**Hand-over note: manta robot for a university flow tank**

The buyer fits out research tanks and is equipping one for a university group that studies how rays swim. They need a small robotic manta ray that swims at the surface on two soft, flapping fins. They expect to take two a year.

**What the site fixes**
- Calm, fresh water at 15 to 30 °C. Hydrophones hang in the tank, so no whine or gear noise.
- The robot travels in a case of 200 x 200 x 40 mm inside, fully assembled.
- It is weighed and tethered on a force balance that takes 70 g.
- The charger is for 7.3 V two-cell packs. It has a two-pole JST-type battery lead at 2.5 mm pitch and a three-pole JST XH balance lead.

**What it must do**
- Swim forward unaided at 3 mm/s or more.
- Sweep each fin tip through at least 15 mm in all, at no more than 0.5 Hz, so that the cameras can follow the wake.
- Run for one hour on a charge, drawing 2.4 W or less on average.
- Trail a slim tail at least 50 mm behind the body. The overhead camera reads the heading from it.
- Keep its electronics dry, and in plain view, so that a leak is seen at once.
- Let students change a fin beside the tank without opening the dry compartment. Fins wear, and the group wants to compare them.

No steering or radio is asked for.

**Money and our side**
The aim is €1,200 each in parts and labour, with no more than €300 of special tooling for the whole job. We are a small plastics workshop. Our silicone press fills no wall under 0.5 mm, and one technician will build every robot by hand.

## Design

**What the tank asks for**

The hard points are silence, 2.4 W, and a 70 g boat that keeps a battery dry. I work from the fins inward. Places are given with x to starboard and y forward, from the middle of the body.

**1. Bending a fin without a motor**

A servo in each fin root would be strong enough, but its gears are heard and its shaft needs a seal. Shape-memory wire is silent but wastes heat. A 0.1 mm wire 67 mm long has 21 mm² of skin; 50 K above the water, at 2,000 W/m²K or more, it loses at least 2 W. Bending both ways keeps one wire hot in each fin, so two fins take 4 W or more.

I choose strips of ionic polymer-metal composite (IPMC): wet Nafion film with platinum on both faces, which bends at 3.3 V. The strip is motor, spring and bearing in one, and it may get wet.

**2. Fin size and the number of strips**

Thrust is hard to predict, so the fins nearly fill the case: a 40 mm body and two spans of 70 mm make 180 mm. Each root is 80 mm long.

- One strip gives about 5 mN at the tip for long periods: 5 mN x 70 mm = 0.35 N mm. I estimate that a fin asks 0.5 N mm in water, so a single strip fails. Four give 1.4 N mm, with twice that at peak.
- The strips are 10 mm wide, 0.28 mm thick and 20 mm apart. From stern to bow their free lengths are 27, 47, 67 and 47 mm, which follows the fin's 45° edges.
- The long strip swings 7.2° each way: 2 x 70 x sin 7.2° = 17.5 mm at the tip, at 0.4 Hz.

**3. A fin thinner than our press can fill**

A moulded web of 0.5 mm would be (0.5/0.2)³, or 16 times, as stiff as one of 0.2 mm, and would need a mould. I cut the fin from silicone film instead: a 0.2 mm membrane with a slot for each strip, and a 0.1 mm skin on each face.

A full skin would trap gas over the electrodes. Each skin is therefore only a hem that laps 1.2 mm onto the strips, leaving about 71% of their faces open. Noses on the membrane button into undercut notches in the strips' edges, and the hems are bonded to the noses. Nothing relies on glue to wet film.

**4. Clamping, feeding and changing the strips**

Soldered or glued strips could not be changed at the tank. Two acrylic frames, 40 x 80 x 2.5 mm, clamp a 10 mm tab on each strip.

- Six M2.5 polycarbonate screws stand between the tabs. Screws driven from above would lie under the box, so these come from below into a tapped upper frame. The box stays on and shut.
- At 0.02 N m each screw pulls 0.02 / (0.2 x 0.0025) = 40 N. Six screws over eight tabs give 30 N a tab on average. Wave washers keep the force as the plastics creep.
- Gold-plated copper foils, 0.1 mm thick, feed the two faces. The lower foil's bars run inboard and the upper one's outboard, so they never face each other.
- A 0.25 mm PET spacer insulates the foils. With both foils it makes 0.45 mm, against 0.48 mm for a tab between its pads, so the tabs take the force first. Film tolerance and drying can use up that 0.03 mm, so tabs and spacer have to be gauged, wet and dry, before release.
- A 0.8 mm bevel at 30° on both jaws leads new tabs in.

**5. Floating 55 g with a dry middle**

The pack lies flat. Stood on edge, 21 mm high, it would raise the box by 12 mm, to about 44 mm overall, and the case would not shut.

The tub is formed from clear PETG with a 0.5 mm wall. A printed tub of 1 mm would add about 7,000 mm² x 0.5 mm x 1.27 mg/mm³ = 4.4 g, and an injection mould would break the tooling limit. The tub has no hole; the output leads leave through the lid. Foam fills the frames' window and lies under the frames.

A formed tub cannot carry an undercut groove for a seal. A milled polycarbonate flange sits on the tub's rim and carries seal, hinge and catch. The lid's skirt leaves 1.4 mm for a 2 mm sponge cord, a squeeze of 30%. A vent in the lid passes air but no water.

Pack and cradle hide the well from above, so a little water there would show only from the side, on the bench. A strip of blotting paper, 8 mm wide and 0.3 mm thick, therefore lies along the well's floor under the pack and rises past the cradle's bow end to a 4 mm lip, in view through the lid. It carries a dye that runs when wet. Two tapes of the same thickness hold the pack, one on each side of the strip.

**6. Driving a load that gulps current**

All eight strips are in parallel and take up to 1.5 A at each reversal. The bridge has two 1 A drivers for each pole. A step-down regulator of 2 A makes its 5.3 V rail, and the logic has its own 5 V. One resettable fuse guards the pack and another the rail. A thermistor turns the bridge off at 85 °C.

The pack gives about 0.26 A on average: 7.3 V x 0.26 A = 1.9 W. It holds 7.3 V x 0.4 Ah = 2.9 Wh, which lasts 1.2 h even at 2.4 W.

**7. The tail**

A 1.5 mm acrylic strip tapers from 6 to 1.5 mm and reaches 70 mm behind the frames. It is cemented under their stern bar.

**Making two a year**

- Frames, tail: laser-cut cast acrylic; the frames are bevelled and drilled in a jig, the upper one tapped.
- Contacts: cut copper foil, edges turned over the bevels, then plated.
- Membranes, skins: kiss-cut silicone, left on the carrier sheet until laid.
- Spacer, hinge: PET film. Battery guard: polycarbonate film.
- Floats, cradle: closed-cell foam sheet.
- Tub: formed in a hollow tool with a plug, so its outside is true. Lid: formed over a raised tool, so its inside is true.
- Flange: milled in one set-up. Catch: polycarbonate strip, bent hot.
- Boards: etched FR4, soldered and varnished.
- Bought: strips, pack, connectors, electronic components, screws, nuts, washers, dowel rod, seal cord, grommet, vent, balance cap, stretch-release tape and dyed blotting paper.

**Wires**

Battery leads are AWG 26 and the rest AWG 28. The battery plug is the only switch; its pair lifts out on its leads. Two output leads run along the starboard side, through a grommet in the lid and over the bow to lugs on the contacts, with slack for opening the lid.

**Order of assembly**

1. Cement dowels, tail and keel float to the lower frame; add its contact and the spacer.
2. Lay up each fin: skin, membrane, strips, skin. Set both on the spacer.
3. Glue the upper contact to its frame, run epoxy onto the pads, and lower the frame. Fit washers, screws and nuts, then the window float.
4. Fit catch and seal to the flange, bond it to the tub, and glue the tub on.
5. Put in blotting paper, with a dab of glue under its stern end, then tapes, pack, guard, cradle, balance plug with its cap, and boards; connect the plugs.
6. Fit the lid and hinge. With the battery unplugged, solder the output leads to the lugs and pot them.

To change a fin, ease the screws two turns from below and slide the tabs out. The washers' spring takes up 0.4 mm of the 0.9 mm.

**Check against the brief**

- Case: met; 180 mm span, about 168 mm long and 32 mm high over the lead loop, in 200 x 200 x 40 mm.
- Mass: met; 55.5 g specified. I allow up to 60 g with wires, against the balance's 70 g, to be weighed.
- 2.4 W and one hour: met by calculation, 1.9 W and at least 1.2 h on a fresh pack.
- Charger: met; both connectors are fitted, two-pole JST at 2.5 mm and three-pole XH, on a 7.3 V pack.
- Flap rate: met, 0.4 Hz where 0.5 Hz is allowed.
- Tip sweep: 17.5 mm by design, to be tested.
- Speed: to be tested; I expect about 4 mm/s.
- Water at 15 to 30 °C: not shown; sweep and speed have to be measured at both ends of the range.
- Silence: to be tested; only the fins move.
- Tail: met, 66 mm behind the catch, the body's rearmost point; 50 mm is asked.
- Fin change with the box shut: not met as drawn. The screws can be reached, but the window float is glued to both the lower frame and the tub, and so ties the jaws together. Its bond to the lower frame must go. The lock nuts are out of reach under the box, so whether they still hold after several changes is to be tested.
- Electronics in view: met for the boards, through the clear lid. A leak seen at once: missed for the first drops. The blotting paper takes up about 200 mm³ x 0.6 = 120 mm³, or two to three drops, before it is soaked to its lip; how few drops it shows, and how soon, has to be tested. This stays open: the buyer has yet to be asked whether any drops may go unseen. If none may, the well needs a leak sensor with a lamp under the lid.
- Dryness: to be tested.
- Cost and tooling: not costed. Before release, parts and labour must be priced against €1,200, the eight strips first, and the forming tools and drilling jig against €300.

**Weak spots I accept**

- At 60 g I estimate the waterline 4.5 mm below the tub's rim and only 3 mm below the middle of the seal, with some 12 g in reserve before water reaches it. It is a boat for calm water, and only modestly stable.
- The end tabs lie 10 mm beyond the last screws. Each side rail is a beam on four tabs with a screw midway in each span, so an end tab gets only about 0.35 x 40 = 14 N and an inner one 46 N. The end tabs' grip and contact need a test.
- More than 6 V ruins the strips.
- The balance plug is always live, hence its cap.
- All strips share one signal, so the robot cannot steer.

design.py (build123d, millimetres) builds the pieces and their assembly, and ends with product, the parts list, where each made piece names the folder of its shop programs. Its other words: bodies: what moves as one, the first standing still; joins: how the copies of a body hold; joints: a tree, each at 0 in the pose drawn; after: joints that move first; holds_by: the pair that keeps a setting, or hand, or load; flexible: thin and springy; cables: drawn only; order: each copy with the way it comes from, and how far; show: about six seconds of the product at work; flexes: a piece that bends as the hinge; bends: pressed aside as the other moves; in_place: wound, tied or threaded where it sits; limbs: a latch, tab or flap that bends as part of its piece; yearly: how many are made in a year; spec: the ratings, loads, sizes and flows of such a product; drives: what moves each axis; balances: it walks, flies, swims or balances. Part 1 of 2:

FILE: design.py
"""Robotic manta ray: two silicone fins, each flapped by four IPMC strips. x is to starboard, y forward."""
import math

from build123d import *


# Fin, measured from the edge of the clamp
FIN_ROOT, FIN_SPAN = 80, 70
LEADING_EDGE, TRAILING_EDGE = 45, 25  # straight out from the root, then 45 degrees to the tip
MEMBRANE_T, SKIN_T = 0.2, 0.1
SLOT_GRIP = 0.05  # round each strip
KEY_X, KEY_PITCH, KEY_R, KEY_IN = 3, 20, 0.6, 0.5  # undercut notches along both edges of each strip key the cut membrane on
HEM_STRIP, HEM_WEB, HEM_ROOT, HEM_R = 1.2, 1.5, 1.5, 1
ROOT_GAP = 0.5  # between clamp and membrane
STRIP_W, STRIP_T, STRIP_PITCH = 10, 0.28, 20
TAB_L = 10  # the bare end of a strip, in the clamp
SHORT, MIDDLE, LONG = 27, 47, 67
STRIP_L = [SHORT, MIDDLE, LONG, MIDDLE]  # P1 at the stern to P4 at the bow
STRIP_Y = [(k - 1.5) * STRIP_PITCH for k in range(4)]
SAG = 3.7
STROKE = 7.2  # of the long strip, each way from level: a quarter of the span from peak to peak
FLAP_HZ = 0.4

# Clamp
FRAME_W, FRAME_L, FRAME_T, FRAME_R = 40, 80, 2.5, 1
WINDOW_W, WINDOW_L, WINDOW_R = 17, 66, 1.5
LEAD_W, LEAD_ANGLE = 0.8, 30  # a bevel on both jaws leads the tabs in
SCREW_X, SCREW_D, SCREW_PITCH, SCREW_L, SCREW_HOLE = 16, 2.5, 0.45, 10, 2.9  # ISO 1580 M2.5, from below
SCREW_AT = [(side * SCREW_X, k * STRIP_PITCH) for side in (1, -1) for k in (-1, 0, 1)]
HEAD_D, HEAD_H, SLOT_W = 5, 1.5, 0.6
WASHER_D, WASHER_BORE, WASHER_T = 6, 2.7, 0.5  # DIN 137 M2.5 as fitted; free it stands 0.9 high
NUT_D, NUT_H = 6, 3
DOWEL_D, DOWEL_L, DOWEL_SEAT, DOWEL_HOLE, DOWEL_LEAD = 2, 5, 2.05, 2.1, 0.3
DOWEL_Y = (FRAME_L + WINDOW_L) / 4
DOWEL_AT = [(8, DOWEL_Y), (0, -DOWEL_Y)]  # out of line, so frames and foils go on one way only
FOIL_T, FOIL_R, PAD_W, BAR_W, EAR_D = 0.1, 0.2, 9, 1.5, 4.5
UPPER_PAD_X, LOWER_PAD_X = 12, 10.5  # where the pads end, inboard
LUG_W, LUG_L, UPPER_LUG_X, LOWER_LUG_X = 2.5, 3.5, -4, -10.5  # solder lug of each contact, under the bow of the box
POT_W, POT_H, POT_UNDER, POT_R = 5, 2.5, 0.4, 1  # sealant over each solder joint
DROP_X, DROP_D, DROP_H, DROP_HOLE = 17.5, 3.5, 0.8, 1.5  # epoxy over each upper pad
DROP_AT = [(side * DROP_X, y) for side in (1, -1) for y in STRIP_Y]
SPACER_T, SPACER_PLAY = 0.25, 0.2  # with the foils that cross it, it is thinner than a tab with its pads, so the tabs take the screws' force
FLOAT_T, KEEL_W = 5.5, 25
TAIL_L, TAIL_W, TAIL_TIP, TAIL_T = 70, 6, 1.5, 1.5

# Box: a formed tub with a well in its floor, a milled flange that sits on its rim and carries seal, hinge and catch, and a raised lid that goes over both
BOX_W, BOX_H, BOX_Y, BOX_STERN, BOX_BOW = 42, 18.5, 5, 46, 48.5  # the flanges' ends, from the middle of the mouth
FLANGE_T, FLANGE_STERN_R = 1.2, 8
PILOT_H, GROOVE_W, CAP_T = 0.8, 2.5, 0.7  # the flange's coaming, from the lid's seat up; its cap lies on the tub's rim
GROOVE_DEPTH, GROOVE_WALL, GLUE_GAP, COAMING_LEAD = 1, 0.9, 0.2, 0.4
LID_STERN_R, BOW_R, BOW_CLIP = 4, 1, 5  # the lid's stern corners overhang the flange, for the thumb
WALL, TUB_DRAFT, LID_WALL, LID_DRAFT, BEND_R, FOOT_R, TRIM = 0.5, 2, 0.6, 3, 1, 0.5, 10
MOUTH_W, MOUTH_L, MOUTH_R = 33, 83, 4.5
WELL_W, WELL_L, WELL_R, WELL_H, BILGE_R = 24.5, 76.5, 5, 4.5, 2  # stands between the nuts and takes the battery; wide corners keep their wall
RUN_OUT = 2  # of the formed wall above the rim, trimmed off
LID_GAP = 0.4  # over the coaming
CORD_D, CORD_SQUEEZE = 2, 0.6  # the seal
HINGE_W, HINGE_T, HINGE_LEG, HINGE_R = 28, 0.05, 2.5, (FLANGE_T + LID_WALL) / 2
LID_OPEN = 160
TONGUE_W, TONGUE_L = 6, 1.3  # at the lid's stern
CATCH_W, CATCH_T, CATCH_GAP, CATCH_DROP = 13, 1, 3, 7  # a hairpin under the flange: the room between its legs, and their depth
CATCH_PLAY, EYE_PLAY, CATCH_EYE = 0.2, 0.3, 1.5
CATCH_NECK, CATCH_FLARE, CATCH_LIP, CATCH_OPEN = 1, 40, 2.5, 10
PORT_D, GROMMET_D, GROMMET_LIP = 3, 4.5, 0.6
NECK_SQUEEZE, LIP_SQUEEZE, WIRE_SQUEEZE = 0.2, 0.15, 0.1  # each a side
LOOP_X, LOOP_Y, LOOP_PITCH = 12.5, 43.5, 1  # the output leads leave through the lid, so the tub has no hole
VENT_Y, VENT_D, VENT_SKIN = 38, 2, 0.2

# Electrics
WIRE_D, THIN_WIRE_D = 1, 0.7
BATTERY_W, BATTERY_L, BATTERY_H, BATTERY_R = 21, 54, 9, 1.5  # two 402050 cells and their protection board
BATTERY_Y = 6  # trims the boat level
BED_T, TAPE_W, TAPE_L, TAPE_X = 0.3, 4, 30, 6.5  # the battery lies on two tapes, with blotting paper as thick between them
BLOT_W, BLOT_STERN, BLOT_LIP, BLOT_R = 8, 36, 3, 1  # the paper shows a leak through the lid
CRADLE_W, CRADLE_END, CRADLE_T, GUARD_T = 33, 6, 7, 0.25
FORK_ARM, FORK_L, FORK_GRIP = 3, 6, 0.3  # at the cradle's stern, for the balance plug
BOARD_W, BOARD_T, BOARD_R = 30, 1, 1
DRIVE_L, DRIVE_Y, SUPPLY_L, SUPPLY_Y = 25, 23, 20, -17
WIRE_HOLE, DIP_HOLE, REG_HOLE = 0.8, 0.8, 1.1
DIP_PITCH, DIP_ROWS, DIP_Y = 2.54, 7.62, 5  # DIP-16
REG_PITCH, REG_X, REG_Y = 2.29, 7.5, -2.5  # TO-251, lying tab up; the place of its middle pin
REG_W, REG_L, REG_H, REG_TAB, REG_REACH = 6.6, 6.1, 2.3, 0.9, 5
LEG_W, LEG_T, LEG_OUT = 0.6, 0.4, 1
PAD_X = 12.4  # the leads are soldered in along the right edge, on the bench
DRIVE_PADS = {"rail": (PAD_X, -10), "ground": (PAD_X, -7), "logic": (PAD_X, 9)}
SUPPLY_PADS = {"plus": (PAD_X, 5), "minus": (PAD_X, 8)}
PICO_PITCH, PICO_L, PICO_H, PICO_WALL, PICO_END = 1.2, 4.5, 1.5, 0.4, 0.9  # Molex Pico-EZmate, 2 A
LINK_AT, OUTPUT_AT = (0, 7), (-11.8, -9.5)  # its sockets on the supply board and the drive board
JST_W, JST_H, JST_PITCH, JST_WALL = 6.6, 3.8, 2.5, 0.6  # battery connector, two poles
SOCKET_L, GRIP_L, NOSE_L, NOSE_GRIP = 10, 5, 5, 0.01
JST_AT, JST_TURN, JST_LIFT = (-1, -21), 12, 2  # the mating face; the pair is lifted out of the box on its leads to be parted
XH_W, XH_T, XH_H, XH_X, XH_PROUD = 10, 4, 7.5, 7, 2  # JST XH balance plug, three poles; its mouth stands above the cradle
XH_CAP_WALL, XH_CAP_DEPTH, XH_CAP_GRIP = 0.6, 1.8, 0.1

# Heights
LOWER_Z = HEAD_H + WASHER_T
STRIP_Z = LOWER_Z + FRAME_T + FOIL_T + STRIP_T / 2
UPPER_Z = STRIP_Z + STRIP_T / 2 + FOIL_T
TUB_Z = UPPER_Z + FRAME_T
FLOOR_Z = TUB_Z + WALL
RIM_Z = TUB_Z + BOX_H
COAMING_H = PILOT_H + GROOVE_W + CAP_T
LID_Z = RIM_Z + CAP_T - COAMING_H
BOARD_Z = FLOOR_Z + WELL_H + CRADLE_T
PARTS_Z = BOARD_Z + BOARD_T
HINGE_AT = (0, BOX_Y + BOX_BOW, LID_Z)
CRADLE_STERN = BATTERY_L / 2 + CRADLE_END
XH_AT = (XH_X, BATTERY_Y - CRADLE_STERN - FORK_L / 2, BOARD_Z + XH_PROUD - XH_H)
TUB_SLOPE, LID_SLOPE = (math.tan(math.radians(draft)) for draft in (TUB_DRAFT, LID_DRAFT))
JAW_X = FRAME_W / 2 - LEAD_W
LEAD_H = LEAD_W * math.tan(math.radians(LEAD_ANGLE))

UP = (Align.CENTER, Align.CENTER, Align.MIN)
DOWN = (Align.CENTER, Align.CENTER, Align.MAX)
OUT = (Align.MIN, Align.CENTER, Align.CENTER)


def key_places(length, y=0):
    return [(x, y + side * (STRIP_W / 2 - KEY_IN)) for x in range(KEY_X, length, KEY_PITCH) for side in (1, -1)]


def make_strip(length):
    """The free length of an actuator, from the edge of the clamp."""
    with BuildPart() as strip:
        Box(length, STRIP_W, STRIP_T, align=OUT)
        with Locations(*key_places(length)):
            Hole(KEY_R)
    return strip.part


def make_tab():
    """The clamped end of the same film."""
    with BuildPart() as tab:
        with Locations((-TAB_L, 0)):
            Box(TAB_L, STRIP_W, STRIP_T, align=OUT)
    return tab.part


def fin_outline():
    half = FIN_ROOT / 2
    with BuildSketch() as outline:
        Polygon((ROOT_GAP, -half), (TRAILING_EDGE, -half), (FIN_SPAN, FIN_SPAN - TRAILING_EDGE - half),
                (FIN_SPAN, half - FIN_SPAN + LEADING_EDGE), (LEADING_EDGE, half), (ROOT_GAP, half), align=None)
    return outline.sketch


def make_membrane():
    """The strips lie in its slots, and its noses button into their notches."""
    with BuildPart() as membrane:
        with BuildSketch():
            add(fin_outline())
            for y, length in zip(STRIP_Y, STRIP_L):
                with Locations((0, y)):
                    Rectangle(length - SLOT_GRIP, STRIP_W - 2 * SLOT_GRIP, align=(Align.MIN, Align.CENTER), mode=Mode.SUBTRACT)
                with Locations(*key_places(length, y)):
                    Circle(KEY_R + SLOT_GRIP)
        extrude(amount=MEMBRANE_T / 2, both=True)
    return membrane.part


def make_skin():
    """A hem round each strip, on each face. Silicone adhesive bonds both hems to the membrane and its noses, so they hold the strip's edges with no bond to the wet film.
    The electrodes lie open to the water, which wets them and takes their gas; between the strips the membrane lies bare."""
    with BuildPart() as skin:
        with BuildSketch() as outline:
            with Locations((ROOT_GAP, 0)):
                Rectangle(HEM_ROOT, STRIP_Y[-1] - STRIP_Y[0], align=OUT[:2])
            for y, length in zip(STRIP_Y, STRIP_L):
                with Locations((ROOT_GAP, y)):
                    Rectangle(length + HEM_WEB - ROOT_GAP, STRIP_W + 2 * HEM_WEB, align=OUT[:2])
            fillet(outline.vertices().filter_by_position(Axis.X, HEM_ROOT, FIN_SPAN), HEM_R)
            for y, length in zip(STRIP_Y, STRIP_L):
                with Locations((ROOT_GAP + HEM_ROOT, y)):
                    RectangleRounded(length - HEM_STRIP - HEM_ROOT - ROOT_GAP, STRIP_W - 2 * HEM_STRIP, HEM_R, align=OUT[:2], mode=Mode.SUBTRACT)
        extrude(amount=SKIN_T / 2, both=True)
    return skin.part


def frame_outline(screw_hole=0, dowel_hole=0):
    with BuildSketch() as outline:
        RectangleRounded(FRAME_W, FRAME_L, FRAME_R)
        RectangleRounded(WINDOW_W, WINDOW_L, WINDOW_R, mode=Mode.SUBTRACT)
        for places, hole in ((SCREW_AT, screw_hole), (DOWEL_AT, dowel_hole)):
            if hole:
                with Locations(*places):
                    Circle(hole / 2, mode=Mode.SUBTRACT)
    return outline.sketch


def jaw_bevels(face, way):
    """Both long edges of a frame's clamping face, which lies at the height face and looks up (1) or down (-1)."""
    with BuildPart() as bevels:
        with BuildSketch(Plane.XZ):
            for side in (1, -1):
                corners = [(side * JAW_X, face), (side * FRAME_W / 2, face - way * LEAD_H), (side * FRAME_W / 2, face)]
                Polygon(*corners[::side * way], align=None)
        extrude(amount=FRAME_L / 2, both=True)
    return bevels.part


def make_lower_frame():
    with BuildPart() as frame:
        extrude(frame_outline(SCREW_HOLE, DOWEL_SEAT), amount=FRAME_T)
        add(jaw_bevels(FRAME_T, 1), mode=Mode.SUBTRACT)
    return frame.part


def make_upper_frame():
    """Tapped, so the clamp is eased from below and a fin is changed with the box left on."""
    with BuildPart() as frame:
        extrude(frame_outline(SCREW_D, DOWEL_HOLE), amount=FRAME_T)
        add(jaw_bevels(0, -1), mode=Mode.SUBTRACT)
        with Locations(*DROP_AT):
            Hole(DROP_HOLE / 2)
    return frame.part


def make_dowel():
    """It sets both frames, both foils and the spacer to each other, and insulates."""
    with BuildPart() as dowel:
        Cylinder(DOWEL_D / 2, DOWEL_L, align=UP)
        chamfer(dowel.edges().filter_by(GeomType.CIRCLE), DOWEL_LEAD)
    return dowel.part


def make_spacer():
    """Film between the frames: it insulates the two foils, and its notches set the tabs."""
    with BuildPart() as spacer:
        with BuildSketch():
            add(frame_outline(SCREW_HOLE, DOWEL_HOLE))
            with GridLocations(FRAME_W, STRIP_PITCH, 2, len(STRIP_Y)):
                Rectangle(2 * (TAB_L + SPACER_PLAY), STRIP_W + 2 * SPACER_PLAY, mode=Mode.SUBTRACT)
        extrude(amount=SPACER_T)
    return spacer.part


def contact_outline(edge, pad_x, bar_x, bar_w, link_y, lug_x):
    """Eight pads, out to edge, on a closed ring with an eye for each dowel and a solder lug at the bow."""
    with BuildSketch() as outline:
        Rectangle(2 * (bar_x + bar_w), 2 * link_y + BAR_W)
        Rectangle(2 * bar_x, 2 * link_y - BAR_W, mode=Mode.SUBTRACT)
        with GridLocations(pad_x + edge, STRIP_PITCH, 2, len(STRIP_Y)):
            Rectangle(edge - pad_x, PAD_W)
        with Locations((lug_x, link_y)):
            Rectangle(LUG_W, FRAME_L / 2 + LUG_L - link_y, align=(Align.CENTER, Align.MIN))
        with Locations(*DOWEL_AT):
            Circle(EAR_D / 2)
            Circle(DOWEL_HOLE / 2, mode=Mode.SUBTRACT)
    return outline.sketch


def upper_outline(edge):
    """Its bars run along the outer edges."""
    bar_x = FRAME_W / 2 - BAR_W
    return contact_outline(edge, UPPER_PAD_X, bar_x, edge - bar_x, DOWEL_Y + EAR_D / 2 - BAR_W / 3, UPPER_LUG_X)


def lower_outline(edge):
    """Its bars run along the inner ends of the tabs, so they never face those of the upper foil."""
    return contact_outline(edge, LOWER_PAD_X, LOWER_PAD_X, BAR_W, DOWEL_Y - EAR_D / 2 + BAR_W / 3, LOWER_LUG_X)


def bent_foil(outline, way):
    """Its glued face is at z = 0, and its edges are turned over the jaw's bevels, so no tab can butt on them."""
    with BuildPart() as foil:
        with BuildSketch(Plane.XZ):
            with BuildLine():
                FilletPolyline((-FRAME_W / 2, -way * LEAD_H), (-JAW_X, 0), (JAW_X, 0), (FRAME_W / 2, -way * LEAD_H), radius=FOIL_R)
                offset(amount=FOIL_T, side=Side.LEFT if way > 0 else Side.RIGHT)
            make_face()
        extrude(amount=FRAME_L, both=True)
        extrude(outline(FRAME_W / 2 + LEAD_W), amount=FRAME_T, both=True, mode=Mode.INTERSECT)
    return foil.part


def make_upper_contact():
    return bent_foil(upper_outline, -1)


def make_lower_contact():
    return bent_foil(lower_outline, 1)


def make_drop():
    """Epoxy, run down a hole of the upper frame onto the back of a pad."""
    with BuildPart() as drop:
        Cylinder(DROP_D / 2, DROP_H, align=UP)
        fillet(drop.edges().sort_by(Axis.Z)[-1], DROP_H * 0.9)
        Cylinder(DROP_HOLE / 2, FRAME_T, align=DOWN)
    return drop.part


def make_potting():
    """Sealant round a lug and the end of its lead's insulation; it holds both to the frame's bow edge."""
    with BuildPart() as drop:
        with Locations((0, 0, -POT_UNDER)):
            Box(POT_W, POT_W, POT_H, align=(Align.CENTER, Align.MIN, Align.MIN))
        fillet(drop.edges().filter_by_position(Axis.Y, POT_R, POT_W), POT_R)
        Box(LUG_W, LUG_L, FOIL_T, align=(Align.CENTER, Align.MIN, Align.CENTER), mode=Mode.SUBTRACT)
        with Locations(Pos(0, POT_W, THIN_WIRE_D) * Rot(-90, 0, 0)):
            Hole(THIN_WIRE_D / 2, POT_W - POT_R)
    return drop.part


def make_float():
    """It fills the frames' window, and backs the tub's floor under the battery."""
    with BuildPart() as foam:
        with BuildSketch():
            RectangleRounded(WINDOW_W, WINDOW_L, WINDOW_R)
        extrude(amount=FLOAT_T)
    return foam.part


def make_keel_float():
    """Under the lower frame, between the screw heads, from the tail's root to the bow."""
    with BuildPart() as foam:
        with BuildSketch():
            RectangleRounded(KEEL_W, (FRAME_L + WINDOW_L) / 2, WINDOW_R, align=(Align.CENTER, Align.MIN))
        extrude(amount=LOWER_Z)
    return foam.part


def make_tail():
    """Its root lies under the frame's stern bar, flush with the window."""
    lap = (FRAME_L - WINDOW_L) / 2
    with BuildPart() as tail:
        with BuildSketch() as outline:
            Polygon((TAIL_W / 2, 0), (TAIL_W / 2, lap), (-TAIL_W / 2, lap), (-TAIL_W / 2, 0),
                    (-TAIL_TIP / 2, -TAIL_L), (TAIL_TIP / 2, -TAIL_L), align=None)
            fillet(outline.vertices().group_by(Axis.Y)[0], TAIL_TIP * 0.4)
        extrude(amount=TAIL_T)
    return tail.part


def flange_outline(stern_r):
    with BuildSketch() as outline:
        with Locations((0, -BOX_STERN)):
            Rectangle(BOX_W, BOX_STERN + BOX_BOW, align=(Align.CENTER, Align.MIN))
        chamfer(outline.vertices().group_by(Axis.Y)[-1].sort_by(Axis.X)[-1], BOW_CLIP)
        fillet(outline.vertices().group_by(Axis.Y)[-1].sort_by(Axis.X)[0], BOW_R)
        fillet(outline.vertices().group_by(Axis.Y)[0], stern_r)
    return outline.sketch


def lid_outline():
    with BuildSketch() as outline:
        add(flange_outline(LID_STERN_R))
        with Locations((0, -BOX_STERN)):
            RectangleRounded(TONGUE_W, 2 * TONGUE_L, TONGUE_L / 3)
    return outline.sketch


def mouth(grow):
    """Width, length and corner radius of the tub's mouth, grown all round."""
    return MOUTH_W + 2 * grow, MOUTH_L + 2 * grow, MOUTH_R + grow


def drafted(width, length, radius, top, depth, draft):
    """A round-cornered block that narrows downward from the height top."""
    with BuildPart() as block:
        with BuildSketch(Plane.XY.offset(top)):
            RectangleRounded(width, length, radius)
        extrude(amount=-depth, taper=draft)
    return block.part


def formed_side(steps, top, skin, wall, foot, draft):
    """One face of a formed tray, as a solid under a slab: the inside at skin 0, the outside at skin = wall.
    steps: width, length, corner radius, depth and floor radius of each pocket, from the mouth down; foot: the radius under each pocket's edge."""
    with BuildPart() as side:
        with Locations((0, 0, top - skin)):
            Box(BOX_W + 2 * TRIM, 2 * (BOX_BOW + TRIM), TRIM, align=UP)
        level = top - skin
        for width, length, radius, depth, _ in steps:
            grow = skin * (1 - math.tan(math.radians(draft)))
            add(drafted(width + 2 * grow, length + 2 * grow, radius + grow, level, depth, draft))
            edge = side.faces().filter_by(Plane.XY).sort_by(Axis.Z)[1]
            fillet(edge.inner_wires()[0].edges(), foot + wall - skin)
            level -= depth
        for k, (*_, floor_r) in enumerate(reversed(steps)):
            fillet(side.faces().filter_by(Plane.XY).sort_by(Axis.Z)[k].outer_wire().edges(), floor_r + skin)
    return side.part


LID_H = COAMING_H + LID_GAP
CORD_RISE = PILOT_H + GROOVE_W / 2
# Outward from the tub's mouth: the flange's bore, the groove's floor, the coaming, and the lid's skirt at the seal
BORE_GROW = WALL + GLUE_GAP
GROOVE_GROW = BORE_GROW + GROOVE_WALL
COAMING_GROW = GROOVE_GROW + GROOVE_DEPTH
SKIRT_GROW = GROOVE_GROW + CORD_D - CORD_SQUEEZE
TUB_STEPS = [(*mouth(RUN_OUT * TUB_SLOPE), BOX_H + RUN_OUT - WALL - WELL_H, BEND_R), (WELL_W, WELL_L, WELL_R, WELL_H, BILGE_R)]
LID_STEPS = [(*mouth(SKIRT_GROW + CORD_RISE * LID_SLOPE), LID_H, BEND_R)]
LOOP_PORT, VENT_PORT = (Pos(x, y - BOX_Y, LID_H + LID_WALL / 2) for x, y in ((LOOP_X, LOOP_Y), (0, VENT_Y)))


def tub_side(skin):
    return formed_side(TUB_STEPS, BOX_H + RUN_OUT, skin, WALL, BEND_R, TUB_DRAFT)


def lid_side(skin):
    return mirror(formed_side(LID_STEPS, 0, skin, LID_WALL, FOOT_R, LID_DRAFT), Plane.XY, mode=Mode.PRIVATE)


def make_tub():
    """The hull: one skin with no hole or seam up to its rim. Sheet of 1.2, drawn to 2.4 times its area, gives this wall."""
    with BuildPart() as tub:
        Box(BOX_W, 2 * BOX_BOW, BOX_H, align=UP)
        add(tub_side(WALL), mode=Mode.INTERSECT)
        add(tub_side(0), mode=Mode.SUBTRACT)
    return tub.part


def make_flange():
    """Its underside is at z = 0. It drops over the tub until its cap lies on the rim, and clear adhesive fills the gap between them.
    The lid's seat, the seal's groove and the seats of hinge and catch are all its own faces, so no size of the tub comes between them."""
    with BuildPart() as flange:
        extrude(flange_outline(FLANGE_STERN_R), amount=FLANGE_T)
        level = FLANGE_T
        for grow, height in ((COAMING_GROW, PILOT_H), (GROOVE_GROW, GROOVE_W), (COAMING_GROW, CAP_T)):
            with BuildSketch(Plane.XY.offset(level)):
                RectangleRounded(*mouth(grow))
            extrude(amount=height)
            level += height
        for grow, height in ((0, level), (BORE_GROW, level - CAP_T)):
            with BuildSketch():
                RectangleRounded(*mouth(grow))
            extrude(amount=height, mode=Mode.SUBTRACT)
        chamfer(flange.faces().sort_by(Axis.Z)[-1].outer_wire().edges(), COAMING_LEAD)
        chamfer(flange.faces().sort_by(Axis.Z)[0].inner_wires()[0].edges(), COAMING_LEAD)
    return flange.part


def make_lid():
    """The underside of its flange is at z = 0. Its skirt squeezes the seal sideways, and its raised top sheds water."""
    with BuildPart() as lid:
        extrude(lid_outline(), amount=LID_H + LID_WALL)
        add(lid_side(LID_WALL), mode=Mode.INTERSECT)
        add(lid_side(0), mode=Mode.SUBTRACT)
        with Locations(LOOP_PORT, VENT_PORT):
            Cylinder(PORT_D / 2, 4 * LID_WALL, mode=Mode.SUBTRACT)
    return lid.part


def make_seal():
    """Spliced 3% short, so it hugs the floor of its groove, whose flanks keep it from rolling.
    Drawn round, in the middle of its gap: the skirt squeezes it by 30%, with about 0.05 N a mm."""
    with BuildPart() as seal:
        with BuildSketch(mode=Mode.PRIVATE) as line:
            RectangleRounded(*mouth((GROOVE_GROW + SKIRT_GROW) / 2))
        path = line.wire()
        with BuildSketch(Plane(path @ 0, z_dir=path % 0)):
            Circle(CORD_D / 2)
        sweep(path=path)
    return seal.part


def make_hinge():
    """A film folded round the bow edges of both flanges."""
    with BuildPart() as hinge:
        with BuildSketch(Plane.YZ):
            for radius, mode in ((HINGE_R + HINGE_T, Mode.ADD), (HINGE_R, Mode.SUBTRACT)):
                Circle(radius, mode=mode)
                Rectangle(HINGE_LEG, 2 * radius, align=(Align.MAX, Align.CENTER), mode=mode)
        extrude(amount=HINGE_W / 2, both=True)
    return hinge.part


CATCH_Y = BOX_Y - BOX_STERN - CATCH_PLAY
CATCH_Z = LID_Z - FLANGE_T
EYE_TOP = FLANGE_T + LID_WALL + EYE_PLAY
CATCH_FOOT = CATCH_GAP - CATCH_T - CATCH_PLAY


def make_catch():
    """A hairpin whose foot, at z = 0, is cemented under the flange, flush with its stern edge; the front of its free leg is at y = 0.
    The lid's tongue slides down its flared lip and drops into its eye; a thumb presses the lip astern with 2.5 N to free it."""
    half = CATCH_T / 2
    with BuildPart() as catch:
        with BuildSketch(Plane.YZ):
            with BuildLine():
                foot = PolarLine((CATCH_PLAY, -half), CATCH_FOOT, 0)
                heel = JernArc(foot @ 1, foot % 1, CATCH_T + half, -90)
                leg = Line(heel @ 1, (CATCH_GAP + half, -CATCH_DROP))
                bow = JernArc(leg @ 1, leg % 1, CATCH_GAP / 2 + half, -180)
                arm = Line(bow @ 1, (-half, EYE_TOP + CATCH_NECK))
                flare = JernArc(arm @ 1, arm % 1, CATCH_T + half, CATCH_FLARE)
                PolarLine(flare @ 1, CATCH_LIP, 90 + CATCH_FLARE)
            trace(line_width=CATCH_T)
        extrude(amount=CATCH_W / 2, both=True)
        with Locations((0, 0, EYE_TOP)):
            Box(TONGUE_W + 4 * CATCH_PLAY, 4 * CATCH_T, CATCH_EYE, align=DOWN, mode=Mode.SUBTRACT)
    return catch.part


def grommet_body():
    """Drawn free: its neck is larger than the port, and its groove narrower than the wall."""
    groove = LID_WALL - 2 * LIP_SQUEEZE
    with BuildPart() as body:
        Cylinder(GROMMET_D / 2, LID_WALL + 2 * GROMMET_LIP)
        fillet(body.edges().filter_by(GeomType.CIRCLE), GROMMET_LIP * 0.6)
        Cylinder(GROMMET_D, groove, mode=Mode.SUBTRACT)
        Cylinder(PORT_D / 2 + NECK_SQUEEZE, groove)
    return body.part


def make_grommet():
    """It and the two leads are bedded in silicone sealant, which also takes a pull on the loop."""
    with BuildPart() as grommet:
        add(grommet_body())
        with GridLocations(LOOP_PITCH, 0, 2, 1):
            Hole(THIN_WIRE_D / 2 - WIRE_SQUEEZE)
    return grommet.part


def make_vent():
    """Its membrane passes air but no water, so neither shutting the lid nor warmth puts the box under pressure."""
    with BuildPart() as vent:
        add(grommet_body())
        Hole(VENT_D / 2)
        with Locations((0, 0, LID_WALL)):
            Cylinder(VENT_D / 2, VENT_SKIN)
    return vent.part


def make_battery():
    with BuildPart() as battery:
        Box(BATTERY_W, BATTERY_L, BATTERY_H, align=UP)
        fillet(battery.edges(), BATTERY_R)
    return battery.part


def make_cradle():
    """Foam, pressed in between the tub's walls: it props them, cushions the battery on four sides, and carries the boards above the pack.
    A fork at its stern grips the balance plug, high above the well."""
    with BuildPart() as cradle:
        with BuildSketch():
            RectangleRounded(CRADLE_W, 2 * CRADLE_STERN, BOARD_R)
            RectangleRounded(BATTERY_W, BATTERY_L, BATTERY_R, mode=Mode.SUBTRACT)
            with Locations((XH_X, -CRADLE_STERN)):
                RectangleRounded(XH_W + 2 * FORK_ARM, 2 * FORK_L, BOARD_R)
                Rectangle(XH_W - 2 * FORK_GRIP, FORK_L, align=(Align.CENTER, Align.MAX), mode=Mode.SUBTRACT)
        extrude(amount=CRADLE_T)
    return cradle.part


def make_blotting_paper():
    """Along the well's floor under the battery, up past the cradle's bow end, and forward in a lip that is seen through the lid.
    Its dye runs when wet."""
    with BuildPart() as paper:
        with BuildSketch(Plane.YZ):
            with BuildLine():
                floor = Line((-BLOT_STERN, BED_T / 2), (CRADLE_STERN, BED_T / 2))
                heel = JernArc(floor @ 1, floor % 1, BLOT_R, 90)
                riser = Line(heel @ 1, (CRADLE_STERN + BLOT_R, WELL_H + CRADLE_T - BLOT_R))
                fold = JernArc(riser @ 1, riser % 1, BLOT_R, -90)
                PolarLine(fold @ 1, BLOT_LIP, 0)
            trace(line_width=BED_T)
        extrude(amount=BLOT_W / 2, both=True)
    return paper.part


def make_tape():
    """Shorter than the battery, so water can creep under its ends to the paper. The pull tab isn't drawn."""
    with BuildPart() as tape:
        Box(TAPE_W, TAPE_L, BED_T, align=UP)
    return tape.part


def make_guard():
    """Film between the pack and the boards' clipped leads."""
    with BuildPart() as guard:
        with BuildSketch():
            RectangleRounded(BATTERY_W, BATTERY_L, BATTERY_R)
        extrude(amount=GUARD_T)
    return guard.part


DIP_PINS = [((k - 3.5) * DIP_PITCH, row * DIP_ROWS / 2) for row in (-1, 1) for k in range(8)]
REG_PINS = [(k * REG_PITCH, 0) for k in (-1, 0, 1)]


def bare_board(length, pads, pins, pin_hole):
    with BuildPart() as board:
        with BuildSketch():
            RectangleRounded(BOARD_W, length, BOARD_R)
            with Locations(*pads.values()):
                Circle(WIRE_HOLE / 2, mode=Mode.SUBTRACT)
            with Locations(*pins):
                Circle(pin_hole / 2, mode=Mode.SUBTRACT)
        extrude(amount=BOARD_T)
    return board.part


def make_drive_board():
    """Timer, inverter and H-bridge."""
    return bare_board(DRIVE_L, DRIVE_PADS, [(x, y + DIP_Y) for x, y in DIP_PINS], DIP_HOLE)


def make_supply_board():
    """Fuse, polarity guard, a step-down regulator for the drive rail, and a linear one for the logic."""
    return bare_board(SUPPLY_L, SUPPLY_PADS, [(x + side * REG_X, REG_Y) for side in (1, -1) for x, _ in REG_PINS], REG_HOLE)


def make_regulator():
    """TO-251, also the case of the guard transistor: on its face, legs bent down; the middle pin is at the origin, on top of the board."""
    leg_z = REG_H / 2
    with BuildPart() as regulator:
        with Locations((0, REG_REACH + REG_L / 2)):
            Box(REG_W, REG_L, REG_H, align=UP)
        with Locations((0, REG_REACH + REG_L + REG_TAB / 2, REG_H)):
            Box(REG_W - 2 * LEG_W, REG_TAB, LEG_T, align=DOWN)
        with Locations(*[(x, 0, leg_z) for x, _ in REG_PINS]):
            Box(LEG_W, REG_REACH, LEG_T, align=(Align.CENTER, Align.MIN, Align.MAX))
            Box(LEG_W, LEG_T, leg_z + BOARD_T + LEG_OUT, align=DOWN)
    return regulator.part


def make_socket():
    """Its mouth is at y = 0, and its leads leave aft."""
    with BuildPart() as socket:
        Box(JST_W, SOCKET_L, JST_H, align=(Align.CENTER, Align.MAX, Align.CENTER))
        chamfer(socket.edges().filter_by(Axis.Y).group_by(Axis.Z)[-1], JST_WALL)
        add(plug_nose(0), mode=Mode.SUBTRACT)
        with Locations(Pos(0, -SOCKET_L, 0) * Rot(90, 0, 0)), GridLocations(JST_PITCH, 0, 2, 1):
            Hole(WIRE_D * 0.75, SOCKET_L - NOSE_L - 1)
    return socket.part


def plug_nose(grip):
    """Two bevelled edges key it."""
    with BuildPart() as nose:
        Box(JST_W - 2 * (JST_WALL - grip), NOSE_L, JST_H - 2 * (JST_WALL - grip), align=(Align.CENTER, Align.MAX, Align.CENTER))
        chamfer(nose.edges().filter_by(Axis.Y).group_by(Axis.Z)[-1], JST_WALL)
    return nose.part


def make_plug():
    with BuildPart() as plug:
        Box(JST_W - JST_WALL, GRIP_L, JST_H, align=(Align.CENTER, Align.MIN, Align.CENTER))
        with Locations((0, GRIP_L, 0)):
            Box(JST_W + JST_WALL, GRIP_L / 3, JST_H, align=(Align.CENTER, Align.MAX, Align.CENTER))
        chamfer(plug.edges().filter_by(Axis.Y).group_by(Axis.Z)[-1], JST_WALL / 2)
        add(plug_nose(NOSE_GRIP))
        chamfer(plug.faces().sort_by(Axis.Y)[0].edges(), JST_WALL / 2)
        with Locations(Pos(0, GRIP_L, 0) * Rot(-90, 0, 0)), GridLocations(JST_PITCH, 0, 2, 1):
            Hole(WIRE_D * 0.75, GRIP_L - 1)
    return plug.part


def pico_width(poles):
    return poles * PICO_PITCH + 2 * PICO_END


def pico_body(poles, grip):
    """The plug's block; two cut corners key it."""
    with BuildPart() as body:
        with BuildSketch(Plane.XY.offset(PICO_WALL)) as outline:
            Rectangle(pico_width(poles) - 2 * (PICO_WALL - grip), PICO_L - 2 * (PICO_WALL - grip))
            chamfer(outline.vertices().group_by(Axis.Y)[-1], PICO_WALL)
        extrude(amount=PICO_H - PICO_WALL)
    return body.part


def make_pico_socket(poles):
    """The plug is pressed in from above, and its leads leave through slots toward -y."""
    with BuildPart() as socket:
        Box(pico_width(poles), PICO_L, PICO_H, align=UP)
        add(pico_body(poles, 0), mode=Mode.SUBTRACT)
        with Locations((0, -PICO_L / 2, PICO_H)), GridLocations(PICO_PITCH, 0, poles, 1):
            Box(THIN_WIRE_D, PICO_L, (PICO_H - PICO_WALL + THIN_WIRE_D) / 2, align=DOWN, mode=Mode.SUBTRACT)
    return socket.part


def make_pico_plug(poles):
    with BuildPart() as plug:
        add(pico_body(poles, NOSE_GRIP))
        with Locations(Pos(0, -PICO_L / 2, (PICO_H + PICO_WALL) / 2) * Rot(90, 0, 0)), GridLocations(PICO_PITCH, 0, poles, 1):
            Hole(THIN_WIRE_D / 2, PICO_L * 0.6)
    return plug.part


def make_balance_plug():
    """It stands mouth up in the cradle's fork, and is drawn out on its lead to a balancing charger. The leads enter from below, sealed with silicone."""
    with BuildPart() as plug:
        Box(XH_W, XH_T, XH_H, align=UP)
        chamfer(plug.edges().group_by(Axis.Z)[-1], JST_WALL / 2)
        with Locations(Rot(180, 0, 0)), GridLocations(JST_PITCH, 0, 3, 1):
            Hole(WIRE_D * 0.75, XH_H - 2)
        with Locations((0, 0, XH_H)), GridLocations(JST_PITCH, 0, 3, 1):
            Hole(WIRE_D / 2, 1)
    return plug.part


def make_balance_cap():
    """Stretched over the plug's mouth, at z = 0, whose contacts are live as long as the cells are charged."""
    with BuildPart() as cap:
        with Locations((0, 0, XH_CAP_WALL)):
            Box(XH_W + 2 * XH_CAP_WALL, XH_T + 2 * XH_CAP_WALL, XH_CAP_DEPTH + XH_CAP_WALL, align=DOWN)
        fillet(cap.edges().filter_by_position(Axis.Z, -XH_CAP_DEPTH / 2, XH_CAP_WALL), XH_CAP_WALL)
        Box(XH_W - 2 * XH_CAP_GRIP, XH_T - 2 * XH_CAP_GRIP, XH_CAP_DEPTH, align=DOWN, mode=Mode.SUBTRACT)
    return cap.part


def make_screw():
    """ISO 1580 M2.5 x 10, of polycarbonate, which doesn't swell in water."""
    with BuildPart() as screw:
        Cylinder(HEAD_D / 2, HEAD_H, align=UP)
        fillet(screw.edges().sort_by(Axis.Z)[-1], HEAD_H / 2)
        Cylinder(SCREW_D / 2, SCREW_L, align=DOWN)
        chamfer(screw.edges().sort_by(Axis.Z)[0], SCREW_PITCH)
        with Locations((0, 0, HEAD_H)):
            Box(HEAD_D, SLOT_W, HEAD_H / 2, align=DOWN, mode=Mode.SUBTRACT)
    return screw.part


def make_washer():
    """A wave washer, drawn flat. Its 0.4 of travel keeps the force when the tabs dry or the plastics creep."""
    with BuildPart() as washer:
        Cylinder(WASHER_D / 2, WASHER_T, align=UP)
        Hole(WASHER_BORE / 2)
    return washer.part


def make_nut():
    """Round, of nylon. Jammed on the tapped frame, it locks the screw and lengthens its thread to 2.2 diameters."""
    with BuildPart() as nut:
        Cylinder(NUT_D / 2, NUT_H, align=UP)
        fillet(nut.edges().sort_by(Axis.Z)[-1], NUT_H / 3)
        Hole(SCREW_D / 2)
    return nut.part


# The left fin is the right one turned over about the centre line.
SIDES = {"right": 1, "left": -1}
CLAMP_EDGE = {s: Pos(s * FRAME_W / 2, 0, STRIP_Z) * Rot(0, 90 - 90 * s, 0) for s in SIDES.values()}
FIN = {s: CLAMP_EDGE[s] * Rot(0, s * SAG, 0) for s in SIDES.values()}
LID = Pos(0, BOX_Y, LID_Z)
LUGS = [Pos(UPPER_LUG_X, FRAME_L / 2, UPPER_Z - FOIL_T / 2), Pos(LOWER_LUG_X, FRAME_L / 2, LOWER_Z + FRAME_T + FOIL_T / 2) * Rot(0, 180, 0)]
CONNECTOR = Pos(*JST_AT, PARTS_Z + JST_LIFT + JST_H / 2) * Rot(0, 0, JST_TURN)
LINK = Pos(0, SUPPLY_Y, PARTS_Z) * Pos(*LINK_AT) * Rot(0, 0, 180)
OUTPUT = Pos(0, DRIVE_Y, PARTS_Z) * Pos(*OUTPUT_AT)


def strip_places(root, length):
    return [root[s] * Pos(0, y, 0) for s in SIDES.values() for y, free in zip(STRIP_Y, STRIP_L) if free == length]

if __name__ == "__main__":
    membrane, skin, tab = make_membrane(), make_skin(), make_tab()
    dowel, drop, potting = make_dowel(), make_drop(), make_potting()
    short_strip, middle_strip, long_strip = make_strip(SHORT), make_strip(MIDDLE), make_strip(LONG)
    screw, washer, nut = make_screw(), make_washer(), make_nut()
    tape = make_tape()
    assembly = Compound(children=[
        Pos(0, 0, LOWER_Z) * make_lower_frame(),  # Lower frame-1
        Pos(0, 0, UPPER_Z) * make_upper_frame(),  # Upper frame-1
        *[Pos(x, y, LOWER_Z) * dowel for x, y in DOWEL_AT],  # Dowel
        Pos(0, 0, LOWER_Z + FRAME_T) * make_lower_contact(),  # Lower contact-1
        Pos(0, 0, UPPER_Z) * make_upper_contact(),  # Upper contact-1
        *[Pos(x, y, TUB_Z) * drop for x, y in DROP_AT],  # Epoxy drop
        Pos(0, 0, LOWER_Z + FRAME_T + FOIL_T) * make_spacer(),  # Insulating spacer-1
        *[FIN[s] * membrane for s in SIDES.values()],  # Fin membrane
        *[FIN[s] * Pos(0, 0, s * face * (MEMBRANE_T + SKIN_T) / 2) * skin for s in SIDES.values() for face in (-1, 1)],  # Fin skin
        *[place * short_strip for place in strip_places(FIN, SHORT)],  # Short strip
        *[place * middle_strip for place in strip_places(FIN, MIDDLE)],  # Middle strip
        *[place * long_strip for place in strip_places(FIN, LONG)],  # Long strip
        *[place * tab for place in strip_places(CLAMP_EDGE, SHORT)],  # Short strip tab
        *[place * tab for place in strip_places(CLAMP_EDGE, MIDDLE)],  # Middle strip tab
        *[place * tab for place in strip_places(CLAMP_EDGE, LONG)],  # Long strip tab
        *[Pos(x, y, HEAD_H) * Rot(180, 0, 0) * screw for x, y in SCREW_AT],  # Clamp screw
        *[Pos(x, y, HEAD_H) * washer for x, y in SCREW_AT],  # Wave washer
        *[Pos(x, y, TUB_Z) * nut for x, y in SCREW_AT],  # Clamp nut
        *[lug * potting for lug in LUGS],  # Lug potting
        Pos(0, 0, LOWER_Z) * make_float(),  # Float-1
        Pos(0, -WINDOW_L / 2, 0) * make_keel_float(),  # Keel float-1
        Pos(0, -FRAME_L / 2, LOWER_Z - TAIL_T) * make_tail(),  # Tail-1
        Pos(0, BOX_Y, TUB_Z) * make_tub(),  # Box tub-1
        Pos(0, BOX_Y, LID_Z - FLANGE_T) * make_flange(),  # Box flange-1
        Pos(0, BOX_Y, LID_Z + CORD_RISE) * make_seal(),  # Lid seal-1
        LID * make_lid(),  # Box lid-1
        Pos(0, BOX_Y + BOX_BOW, LID_Z + LID_WALL - HINGE_R) * make_hinge(),  # Lid hinge-1
        Pos(0, CATCH_Y, CATCH_Z) * make_catch(),  # Lid catch-1
        LID * LOOP_PORT * make_grommet(),  # Bow grommet-1
        LID * VENT_PORT * make_vent(),  # Vent plug-1
        Pos(0, BATTERY_Y, FLOOR_Z) * make_blotting_paper(),  # Blotting paper-1
        *[Pos(side * TAPE_X, BATTERY_Y, FLOOR_Z) * tape for side in (1, -1)],  # Battery tape
        Pos(0, BATTERY_Y, FLOOR_Z + BED_T) * make_battery(),  # Battery-1
        Pos(0, BATTERY_Y, FLOOR_Z + WELL_H) * make_cradle(),  # Battery cradle-1
        Pos(0, BATTERY_Y, FLOOR_Z + BED_T + BATTERY_H) * make_guard(),  # Battery guard-1
        Pos(XH_AT) * make_balance_plug(),  # Balance plug-1
        Pos(XH_AT) * Pos(0, 0, XH_H) * make_balance_cap(),  # Balance cap-1
        Pos(0, DRIVE_Y, BOARD_Z) * make_drive_board(),  # Drive board-1
        Pos(0, SUPPLY_Y, BOARD_Z) * make_supply_board(),  # Supply board-1
        Pos(-REG_X, SUPPLY_Y + REG_Y, PARTS_Z) * make_regulator(),  # Regulator-1
        Pos(REG_X, SUPPLY_Y + REG_Y, PARTS_Z) * make_regulator(),  # Guard transistor-1
        LINK * make_pico_socket(3),  # Link socket-1
        LINK * make_pico_plug(3),  # Link plug-1
        OUTPUT * make_pico_socket(2),  # Output socket-1
        OUTPUT * make_pico_plug(2),  # Output plug-1
        CONNECTOR * make_socket(),  # Battery socket-1
        CONNECTOR * make_plug(),  # Battery plug-1
    ])

# Each actuator: its axis, side, place, and the copies of its free length and its tab
SIZE_NAME = {SHORT: "Short", MIDDLE: "Middle", LONG: "Long"}
STRIPS = []
for side_name, s in SIDES.items():
    for k, (y, length) in enumerate(zip(STRIP_Y, STRIP_L), 1):
        n = 1 + sum(a["length"] == length for a in STRIPS)
        STRIPS.append({"axis": f"{side_name} P{k}", "side": s, "y": y, "length": length, "stroke": STROKE * length / LONG,
                       "free": f"{SIZE_NAME[length]} strip-{n}", "tab": f"{SIZE_NAME[length]} strip tab-{n}"})
PLIES = {s: (f"Fin skin-{2 * k - 1}", f"Fin membrane-{k}", f"Fin skin-{2 * k}") for k, s in enumerate(SIDES.values(), 1)}  # from below
FILM_GRAMS = STRIP_W * STRIP_T * 0.0026  # for each mm of wet, plated film
SCREWS, WASHERS, NUTS = ([f"{kind}-{k + 1}" for k in range(len(SCREW_AT))] for kind in ("Clamp screw", "Wave washer", "Clamp nut"))
DOWELS = [f"Dowel-{k + 1}" for k in range(len(DOWEL_AT))]
DROPS = [f"Epoxy drop-{k + 1}" for k in range(len(DROP_AT))]


def actuator(length, part):
    return {"bought": f"IPMC bending actuator 3.3 V, platinum on Nafion, {STRIP_W} x {length + TAB_L} x {STRIP_T}",
            "finish": "#f6e6c8 plastic", "grams": round(FILM_GRAMS * part, 3), "flexible": True}


def fin_steps(s):
    # Each film is laid from its carrier sheet, and the wet strips are laid in the slots
    lower, membrane, upper = PLIES[s]
    return [{"put": [lower]}, above(membrane), *[above(a["tab"], a["free"]) for a in STRIPS if a["side"] == s], above(upper)]


def beat(way):
    return {"move": {a["axis"]: SAG + way * a["stroke"] for a in STRIPS}, "seconds": 1 / FLAP_HZ / 2}


def above(*copies, travel=30):
    return {"put": list(copies), "from": [0, 0, 1], "travel": travel}


def below(*copies, travel=20):
    return {"put": list(copies), "from": [0, 0, -1], "travel": travel}


UPWARD, DOWNWARD, AHEAD, ASTERN, RIGHT, LEFT = (0, 0, 1), (0, 0, -1), (0, 1, 0), (0, -1, 0), (1, 0, 0), (-1, 0, 0)
RED, BLACK, ORANGE, WHITE = "#b8281c plastic", "black plastic", "#e8743c plastic", "#e8e0d0 plastic"
TURN_R, THIN_R = 3.3, 2.4  # of the leads' bends: over three diameters
BATTERY_END, WELL_LANE, HIGH_LANE = BATTERY_Y - BATTERY_L / 2, FLOOR_Z + 2, CONNECTOR.position.Z
PICO_Z = PARTS_Z + (PICO_H + PICO_WALL) / 2
GAP_Y = (SUPPLY_Y + SUPPLY_L / 2 + DRIVE_Y - DRIVE_L / 2) / 2  # between the boards, where the leads' slack lies


def lead(colour, *way, d=WIRE_D):
    """way: places, each with the direction in which the wire runs there, and the body that holds it if that is not the hull."""
    return {"d": d, "finish": colour,
            "through": [[body[0] if body else "hull", list(Vector(*at)), list(Vector(*along).normalized())] for at, along, *body in way]}


def pole(side, y):
    return (CONNECTOR * Pos(side * JST_PITCH / 2, y, 0)).position


def battery_lead(colour, side):
    """Out of the pack's stern end, under the cradle, and up behind it in an S to the socket."""
    end, ahead = pole(side, -SOCKET_L), CONNECTOR.y_axis.direction
    x, rise, y = -2.5 + side * 0.7, BATTERY_END - 10 - side * 0.6, JST_AT[1] - SOCKET_L - 4.3 - side * 0.55
    middle = HIGH_LANE - 2 * TURN_R
    return lead(colour, ((x, BATTERY_END, WELL_LANE), ASTERN), ((x, rise + TURN_R, WELL_LANE), ASTERN), ((x, rise, WELL_LANE + TURN_R), UPWARD),
                ((x - 4, rise - 0.5, middle), (-1, -0.2, 0.1)), ((-10, rise - 1.5, middle + 0.2), (-1, -0.3, 0.1)),
                ((-10 - TURN_R, y + 1.3, middle + TURN_R + 0.1), (0, -0.3, 1)), ((-10, y + 0.3, HIGH_LANE), (1, -0.1, 0)),
                ((end.X - 0.8 * (end.Y - y), y, HIGH_LANE), RIGHT), (end, ahead), (pole(side, -NOSE_L - 1), ahead))


def balance_lead():
    """Three cores, drawn as one, in a loop under the cradle that lets the plug come out of the box."""
    x, y, z = XH_AT
    left, right, fore, low = x - 2 * THIN_R - 0.5, x + THIN_R + 0.5, BATTERY_END - 1, z - THIN_R - 0.5
    return lead(WHITE, ((left, BATTERY_END, WELL_LANE), ASTERN), ((left, y + 2, WELL_LANE - 0.5), ASTERN), (((left + right) / 2, y - 2, WELL_LANE - 0.7), RIGHT),
                ((right, y + 2, WELL_LANE - 0.7), AHEAD), ((right, fore - 3, WELL_LANE - 0.5), AHEAD), ((right - 3, fore, WELL_LANE), LEFT),
                ((right - 6, fore - 3, low), ASTERN), ((x - 2, y + 2, low), (1, -1, 0)), ((x, y, z), UPWARD), ((x, y, z + 2), UPWARD), d=THIN_WIRE_D)


def plug_lead(colour, side, pad):
    """From the plug across the battery, and back along the right side to the supply board."""
    ahead, (x, y) = CONNECTOR.y_axis.direction, SUPPLY_PADS[pad]
    high, apex = HIGH_LANE - side * 0.7, GAP_Y - 1.5 - side * 0.7
    return lead(colour, (pole(side, 1), ahead), (pole(side, GRIP_L + 1), ahead), ((6, apex, high), RIGHT), ((x, SUPPLY_Y + y + TURN_R + 0.5, high), ASTERN),
                ((x, SUPPLY_Y + y, high - TURN_R - 0.4), DOWNWARD), ((x, SUPPLY_Y + y, BOARD_Z), DOWNWARD))


def link_lead(colour, k, pad, rise):
    """From pole k of the link plug, over the battery, to the right edge of the drive board."""
    start, (x, y) = Vector(k * PICO_PITCH, SUPPLY_Y + LINK_AT[1], PICO_Z), DRIVE_PADS[pad]
    return lead(colour, (start, AHEAD), (start + Vector(0, PICO_L, 0), AHEAD), ((x / 2, GAP_Y - k * PICO_PITCH, PICO_Z + rise / 4), RIGHT),
                ((x, DRIVE_Y - DRIVE_L / 2 - 1, PARTS_Z + rise), AHEAD), *[((x, DRIVE_Y + y - rise, PARTS_Z + rise), AHEAD)] * (pad != "rail"),
                ((x, DRIVE_Y + y, PARTS_Z - 0.3), DOWNWARD), d=THIN_WIRE_D)


def output_lead(side, lug):
    """From the bridge along the right side, with slack for the lid; out through the lid, in a loop over the bow, and down to a lug."""
    port, start, end = (LID * LOOP_PORT).position, OUTPUT.position + Vector(side * PICO_PITCH / 2, 0, PICO_Z - PARTS_Z), lug * Pos(0, POT_R, THIN_WIRE_D)
    bow, beside, under = HINGE_AT[1], Vector(-side * LOOP_PITCH / 2, 0, 0), Vector(0, 0, side * THIN_WIRE_D * 0.75)
    return lead(ORANGE, (start, ASTERN), (start - Vector(0, PICO_L, 0), ASTERN), ((-5, GAP_Y + 1.5 + side * PICO_PITCH / 2, HIGH_LANE), (1, 0, 0.3)),
                (Vector(LOOP_X + 1.5, DRIVE_Y - 8, HIGH_LANE + 1.2) + beside, AHEAD), (Vector(LOOP_X + 1, LOOP_Y - 4, HIGH_LANE - 1.3) + beside, AHEAD),
                (port + beside - Vector(0, 0, 1.1), UPWARD, "lid"), (port + beside + Vector(0, 0, 1.1), UPWARD, "lid"),
                (Vector(LOOP_X - 1, LOOP_Y + 3.5, port.Z + 4) + beside, (-0.4, 1, 0.1), "lid"), (Vector(4, bow + 2, port.Z + 4) - under, (-1, 0.6, -0.1), "lid"),
                (Vector(-7, bow + 4, port.Z + 2) - under, (-1, 0, -0.4)), (Vector(-LOOP_X, bow + 2.5, LID_Z - 1) - beside, (-0.1, -0.25, -1)),
                (end.position + Vector(0, POT_W + 1, 0), (0.1, -1, -0.1)), (end.position + Vector(0, POT_W - POT_R, 0), ASTERN), (end.position, ASTERN), d=THIN_WIRE_D)


# Supply: the battery gives 7.3 V (6.4 to 8.4) and 2 A at most, through the red connector (the only switch), a resettable fuse
# that holds 0.75 A and trips at 1.5 A, and the guard transistor. It is asked for 0.26 A on average, and 1.4 A for 0.15 s at each reversal.
# Its own board cuts it off when it is empty, shorted or, by its thermistor, hot. It is charged through the socket and the balance plug.
# Drive rail: 5.3 V, 1.5 A peak and 0.42 A RMS, from a step-down regulator of 2 A on the supply board, which needs 5.7 V, through a second
# resettable fuse that holds 0.6 A and trips at 1.2 A; link plug, red and black leads. A thermistor at the bridge turns it off at 85 C, whatever the leak.
# Logic: 5 V, 30 mA, from its own low-dropout regulator, for the timer and the bridge's inputs; link plug, third lead.
# Actuators: all eight in parallel on the L293 bridge (two drivers of 1 A a pole), 3.3 V at 0.4 Hz, 2.7 V during the peak of current;
# output plug, one orange lead to the upper contact and one to the lower.
CABLES = [
    battery_lead(RED, -1), battery_lead(BLACK, 1), balance_lead(), plug_lead(RED, -1, "plus"), plug_lead(BLACK, 1, "minus"),
    link_lead(RED, -1, "rail", THIN_R), link_lead(BLACK, 0, "ground", THIN_R + 0.9), link_lead(RED, 1, "logic", THIN_R + 1.8),
    output_lead(1, LUGS[0]), output_lead(-1, LUGS[1]),
]

product = {
    "name": "Soft fin swimming robot (IPMC manta ray, a surface boat)",
    "yearly": 2,
    "balances": True,
    # The fins' films are of soft platinum-cured silicone; floats and cradle are of closed-cell EVA foam, split to thickness
    "pieces": {
        "Lower frame": {"folder": "lower_frame", "material": "acrylic", "finish": "clear"},
        "Upper frame": {"folder": "upper_frame", "material": "acrylic", "finish": "clear"},
        "Lower contact": {"folder": "lower_contact", "material": "copper", "finish": "gold"},
        "Upper contact": {"folder": "upper_contact", "material": "copper", "finish": "gold"},
        "Insulating spacer": {"folder": "insulating_spacer", "material": "PET", "finish": "clear"},
        "Fin membrane": {"folder": "fin_membrane", "material": "silicone", "finish": "#a39d9a translucent silicone"},
        "Fin skin": {"folder": "fin_skin", "material": "silicone", "finish": "clear"},
        "Float": {"folder": "float", "material": "foam", "finish": "#ece4d6 foam"},
        "Keel float": {"folder": "keel_float", "material": "foam", "finish": "#ece4d6 foam"},
        "Tail": {"folder": "tail", "material": "acrylic", "finish": "#cfc8bc translucent plastic"},
        "Box tub": {"folder": "box_tub", "material": "PETG", "finish": "clear"},
        "Box flange": {"folder": "box_flange", "material": "PC", "finish": "clear"},
        "Box lid": {"folder": "box_lid", "material": "PETG", "finish": "clear"},
        "Lid hinge": {"folder": "lid_hinge", "material": "PET", "finish": "clear", "flexible": True},
        "Lid catch": {"folder": "lid_catch", "material": "PC", "finish": "clear"},
        "Battery cradle": {"folder": "battery_cradle", "material": "foam", "finish": "#c9bfb0 foam"},
        "Battery guard": {"folder": "battery_guard", "material": "PC", "finish": "clear"},
        "Drive board": {"folder": "drive_board", "material": "FR4", "finish": "green"},
        "Supply board": {"folder": "supply_board", "material": "FR4", "finish": "green"},
        **{f"{name} strip": actuator(length, length) for length, name in SIZE_NAME.items()},
        **{f"{name} strip tab": actuator(length, TAB_L) for length, name in SIZE_NAME.items()},
        "Clamp screw": {"bought": "polycarbonate pan head screw M2.5 x 10, to ISO 1580", "material": "PC", "finish": "#d8d0c6 plastic", "grams": 0.08,
                        "threads": [{"male": True, "d": SCREW_D, "pitch": SCREW_PITCH, "from": [0, 0, 0], "to": [0, 0, -SCREW_L]}]},
        "Wave washer": {"bought": "DIN137 M2.5", "material": "stainless spring steel 301", "finish": "stainless steel"},
        "Clamp nut": {"bought": "nylon round nut M2.5, 6 x 3", "material": "PA6", "finish": "#d8d0c6 plastic", "grams": 0.08,
                      "threads": [{"male": False, "d": SCREW_D, "pitch": SCREW_PITCH, "from": [0, 0, 0], "to": [0, 0, NUT_H]}]},
        "Dowel": {"bought": "acrylic rod 2 x 5, ends chamfered", "material": "acrylic", "finish": "clear", "grams": 0.02},
        "Epoxy drop": {"bought": "epoxy resin, one drop", "material": "resin", "finish": "#e6b422 plastic", "grams": 0.012},
        "Lug potting": {"bought": "silicone sealant, neutral cure, one drop", "material": "silicone", "finish": "clear", "grams": 0.06},
        "Lid seal": {"bought": "soft silicone sponge cord 2 mm, closed-cell foam, spliced to a ring", "material": "foam", "finish": "#eee4dc foam", "grams": 0.2},
        "Bow grommet": {"bought": "silicone sealing grommet 3, for two wires of 0.7", "material": "silicone", "finish": "clear", "grams": 0.03},
        "Vent plug": {"bought": "silicone vent plug 3 with PTFE membrane", "material": "silicone", "finish": "#eee4dc silicone", "grams": 0.03},
        "Battery": {"bought": "lithium polymer battery 2S 7.3 V 0.4 Ah with protection circuit and thermistor", "finish": "#aaa094 plastic", "grams": 19},
        "Blotting paper": {"bought": "blotting paper 0.3 mm with a water-soluble dye, cut to 8 x 85", "finish": "#efe4dc foam", "grams": 0.11},
        "Battery tape": {"bought": "stretch-release tape 0.3 mm, 4 wide, 30 under the battery", "finish": WHITE, "grams": 0.04},
        "Balance plug": {"bought": "balance plug, JST XH, 3 poles at 2.5 mm", "material": "PA6", "finish": WHITE, "grams": 0.3},
        "Balance cap": {"bought": "silicone dust cap for a JST XH plug, 3 poles", "material": "silicone", "finish": "clear", "grams": 0.07},
        "Regulator": {"bought": "low-dropout regulator 5 V 0.5 A, TO-251", "finish": "#f6f6f0 paint", "grams": 0.35},
        "Guard transistor": {"bought": "P-channel MOSFET 30 V 60 milliohm, TO-251", "finish": "#f6f6f0 paint", "grams": 0.35},
        **{f"{name} {half}": {"bought": f"wire-to-board {half}, Molex Pico-EZmate, {poles} poles, 2 A", "material": "PA6", "finish": "#b9b2a4 plastic", "grams": 0.03}
           for name, poles in (("Link", 3), ("Output", 2)) for half in ("socket", "plug")},
        "Battery socket": {"bought": "battery socket, JST type, 2 poles at 2.5 mm, 3 A", "material": "PA6", "finish": "#e03a28 plastic", "grams": 0.35},
        "Battery plug": {"bought": "battery plug, JST type, 2 poles at 2.5 mm, 3 A", "material": "PA6", "finish": "#e03a28 plastic", "grams": 0.3},
    },
    "bodies": {"hull": [], "lid": ["Box lid-1", "Vent plug-1", "Bow grommet-1"],
               **{a["axis"]: [a["free"], *PLIES[a["side"]] * (a["length"] == LONG)] for a in STRIPS}},
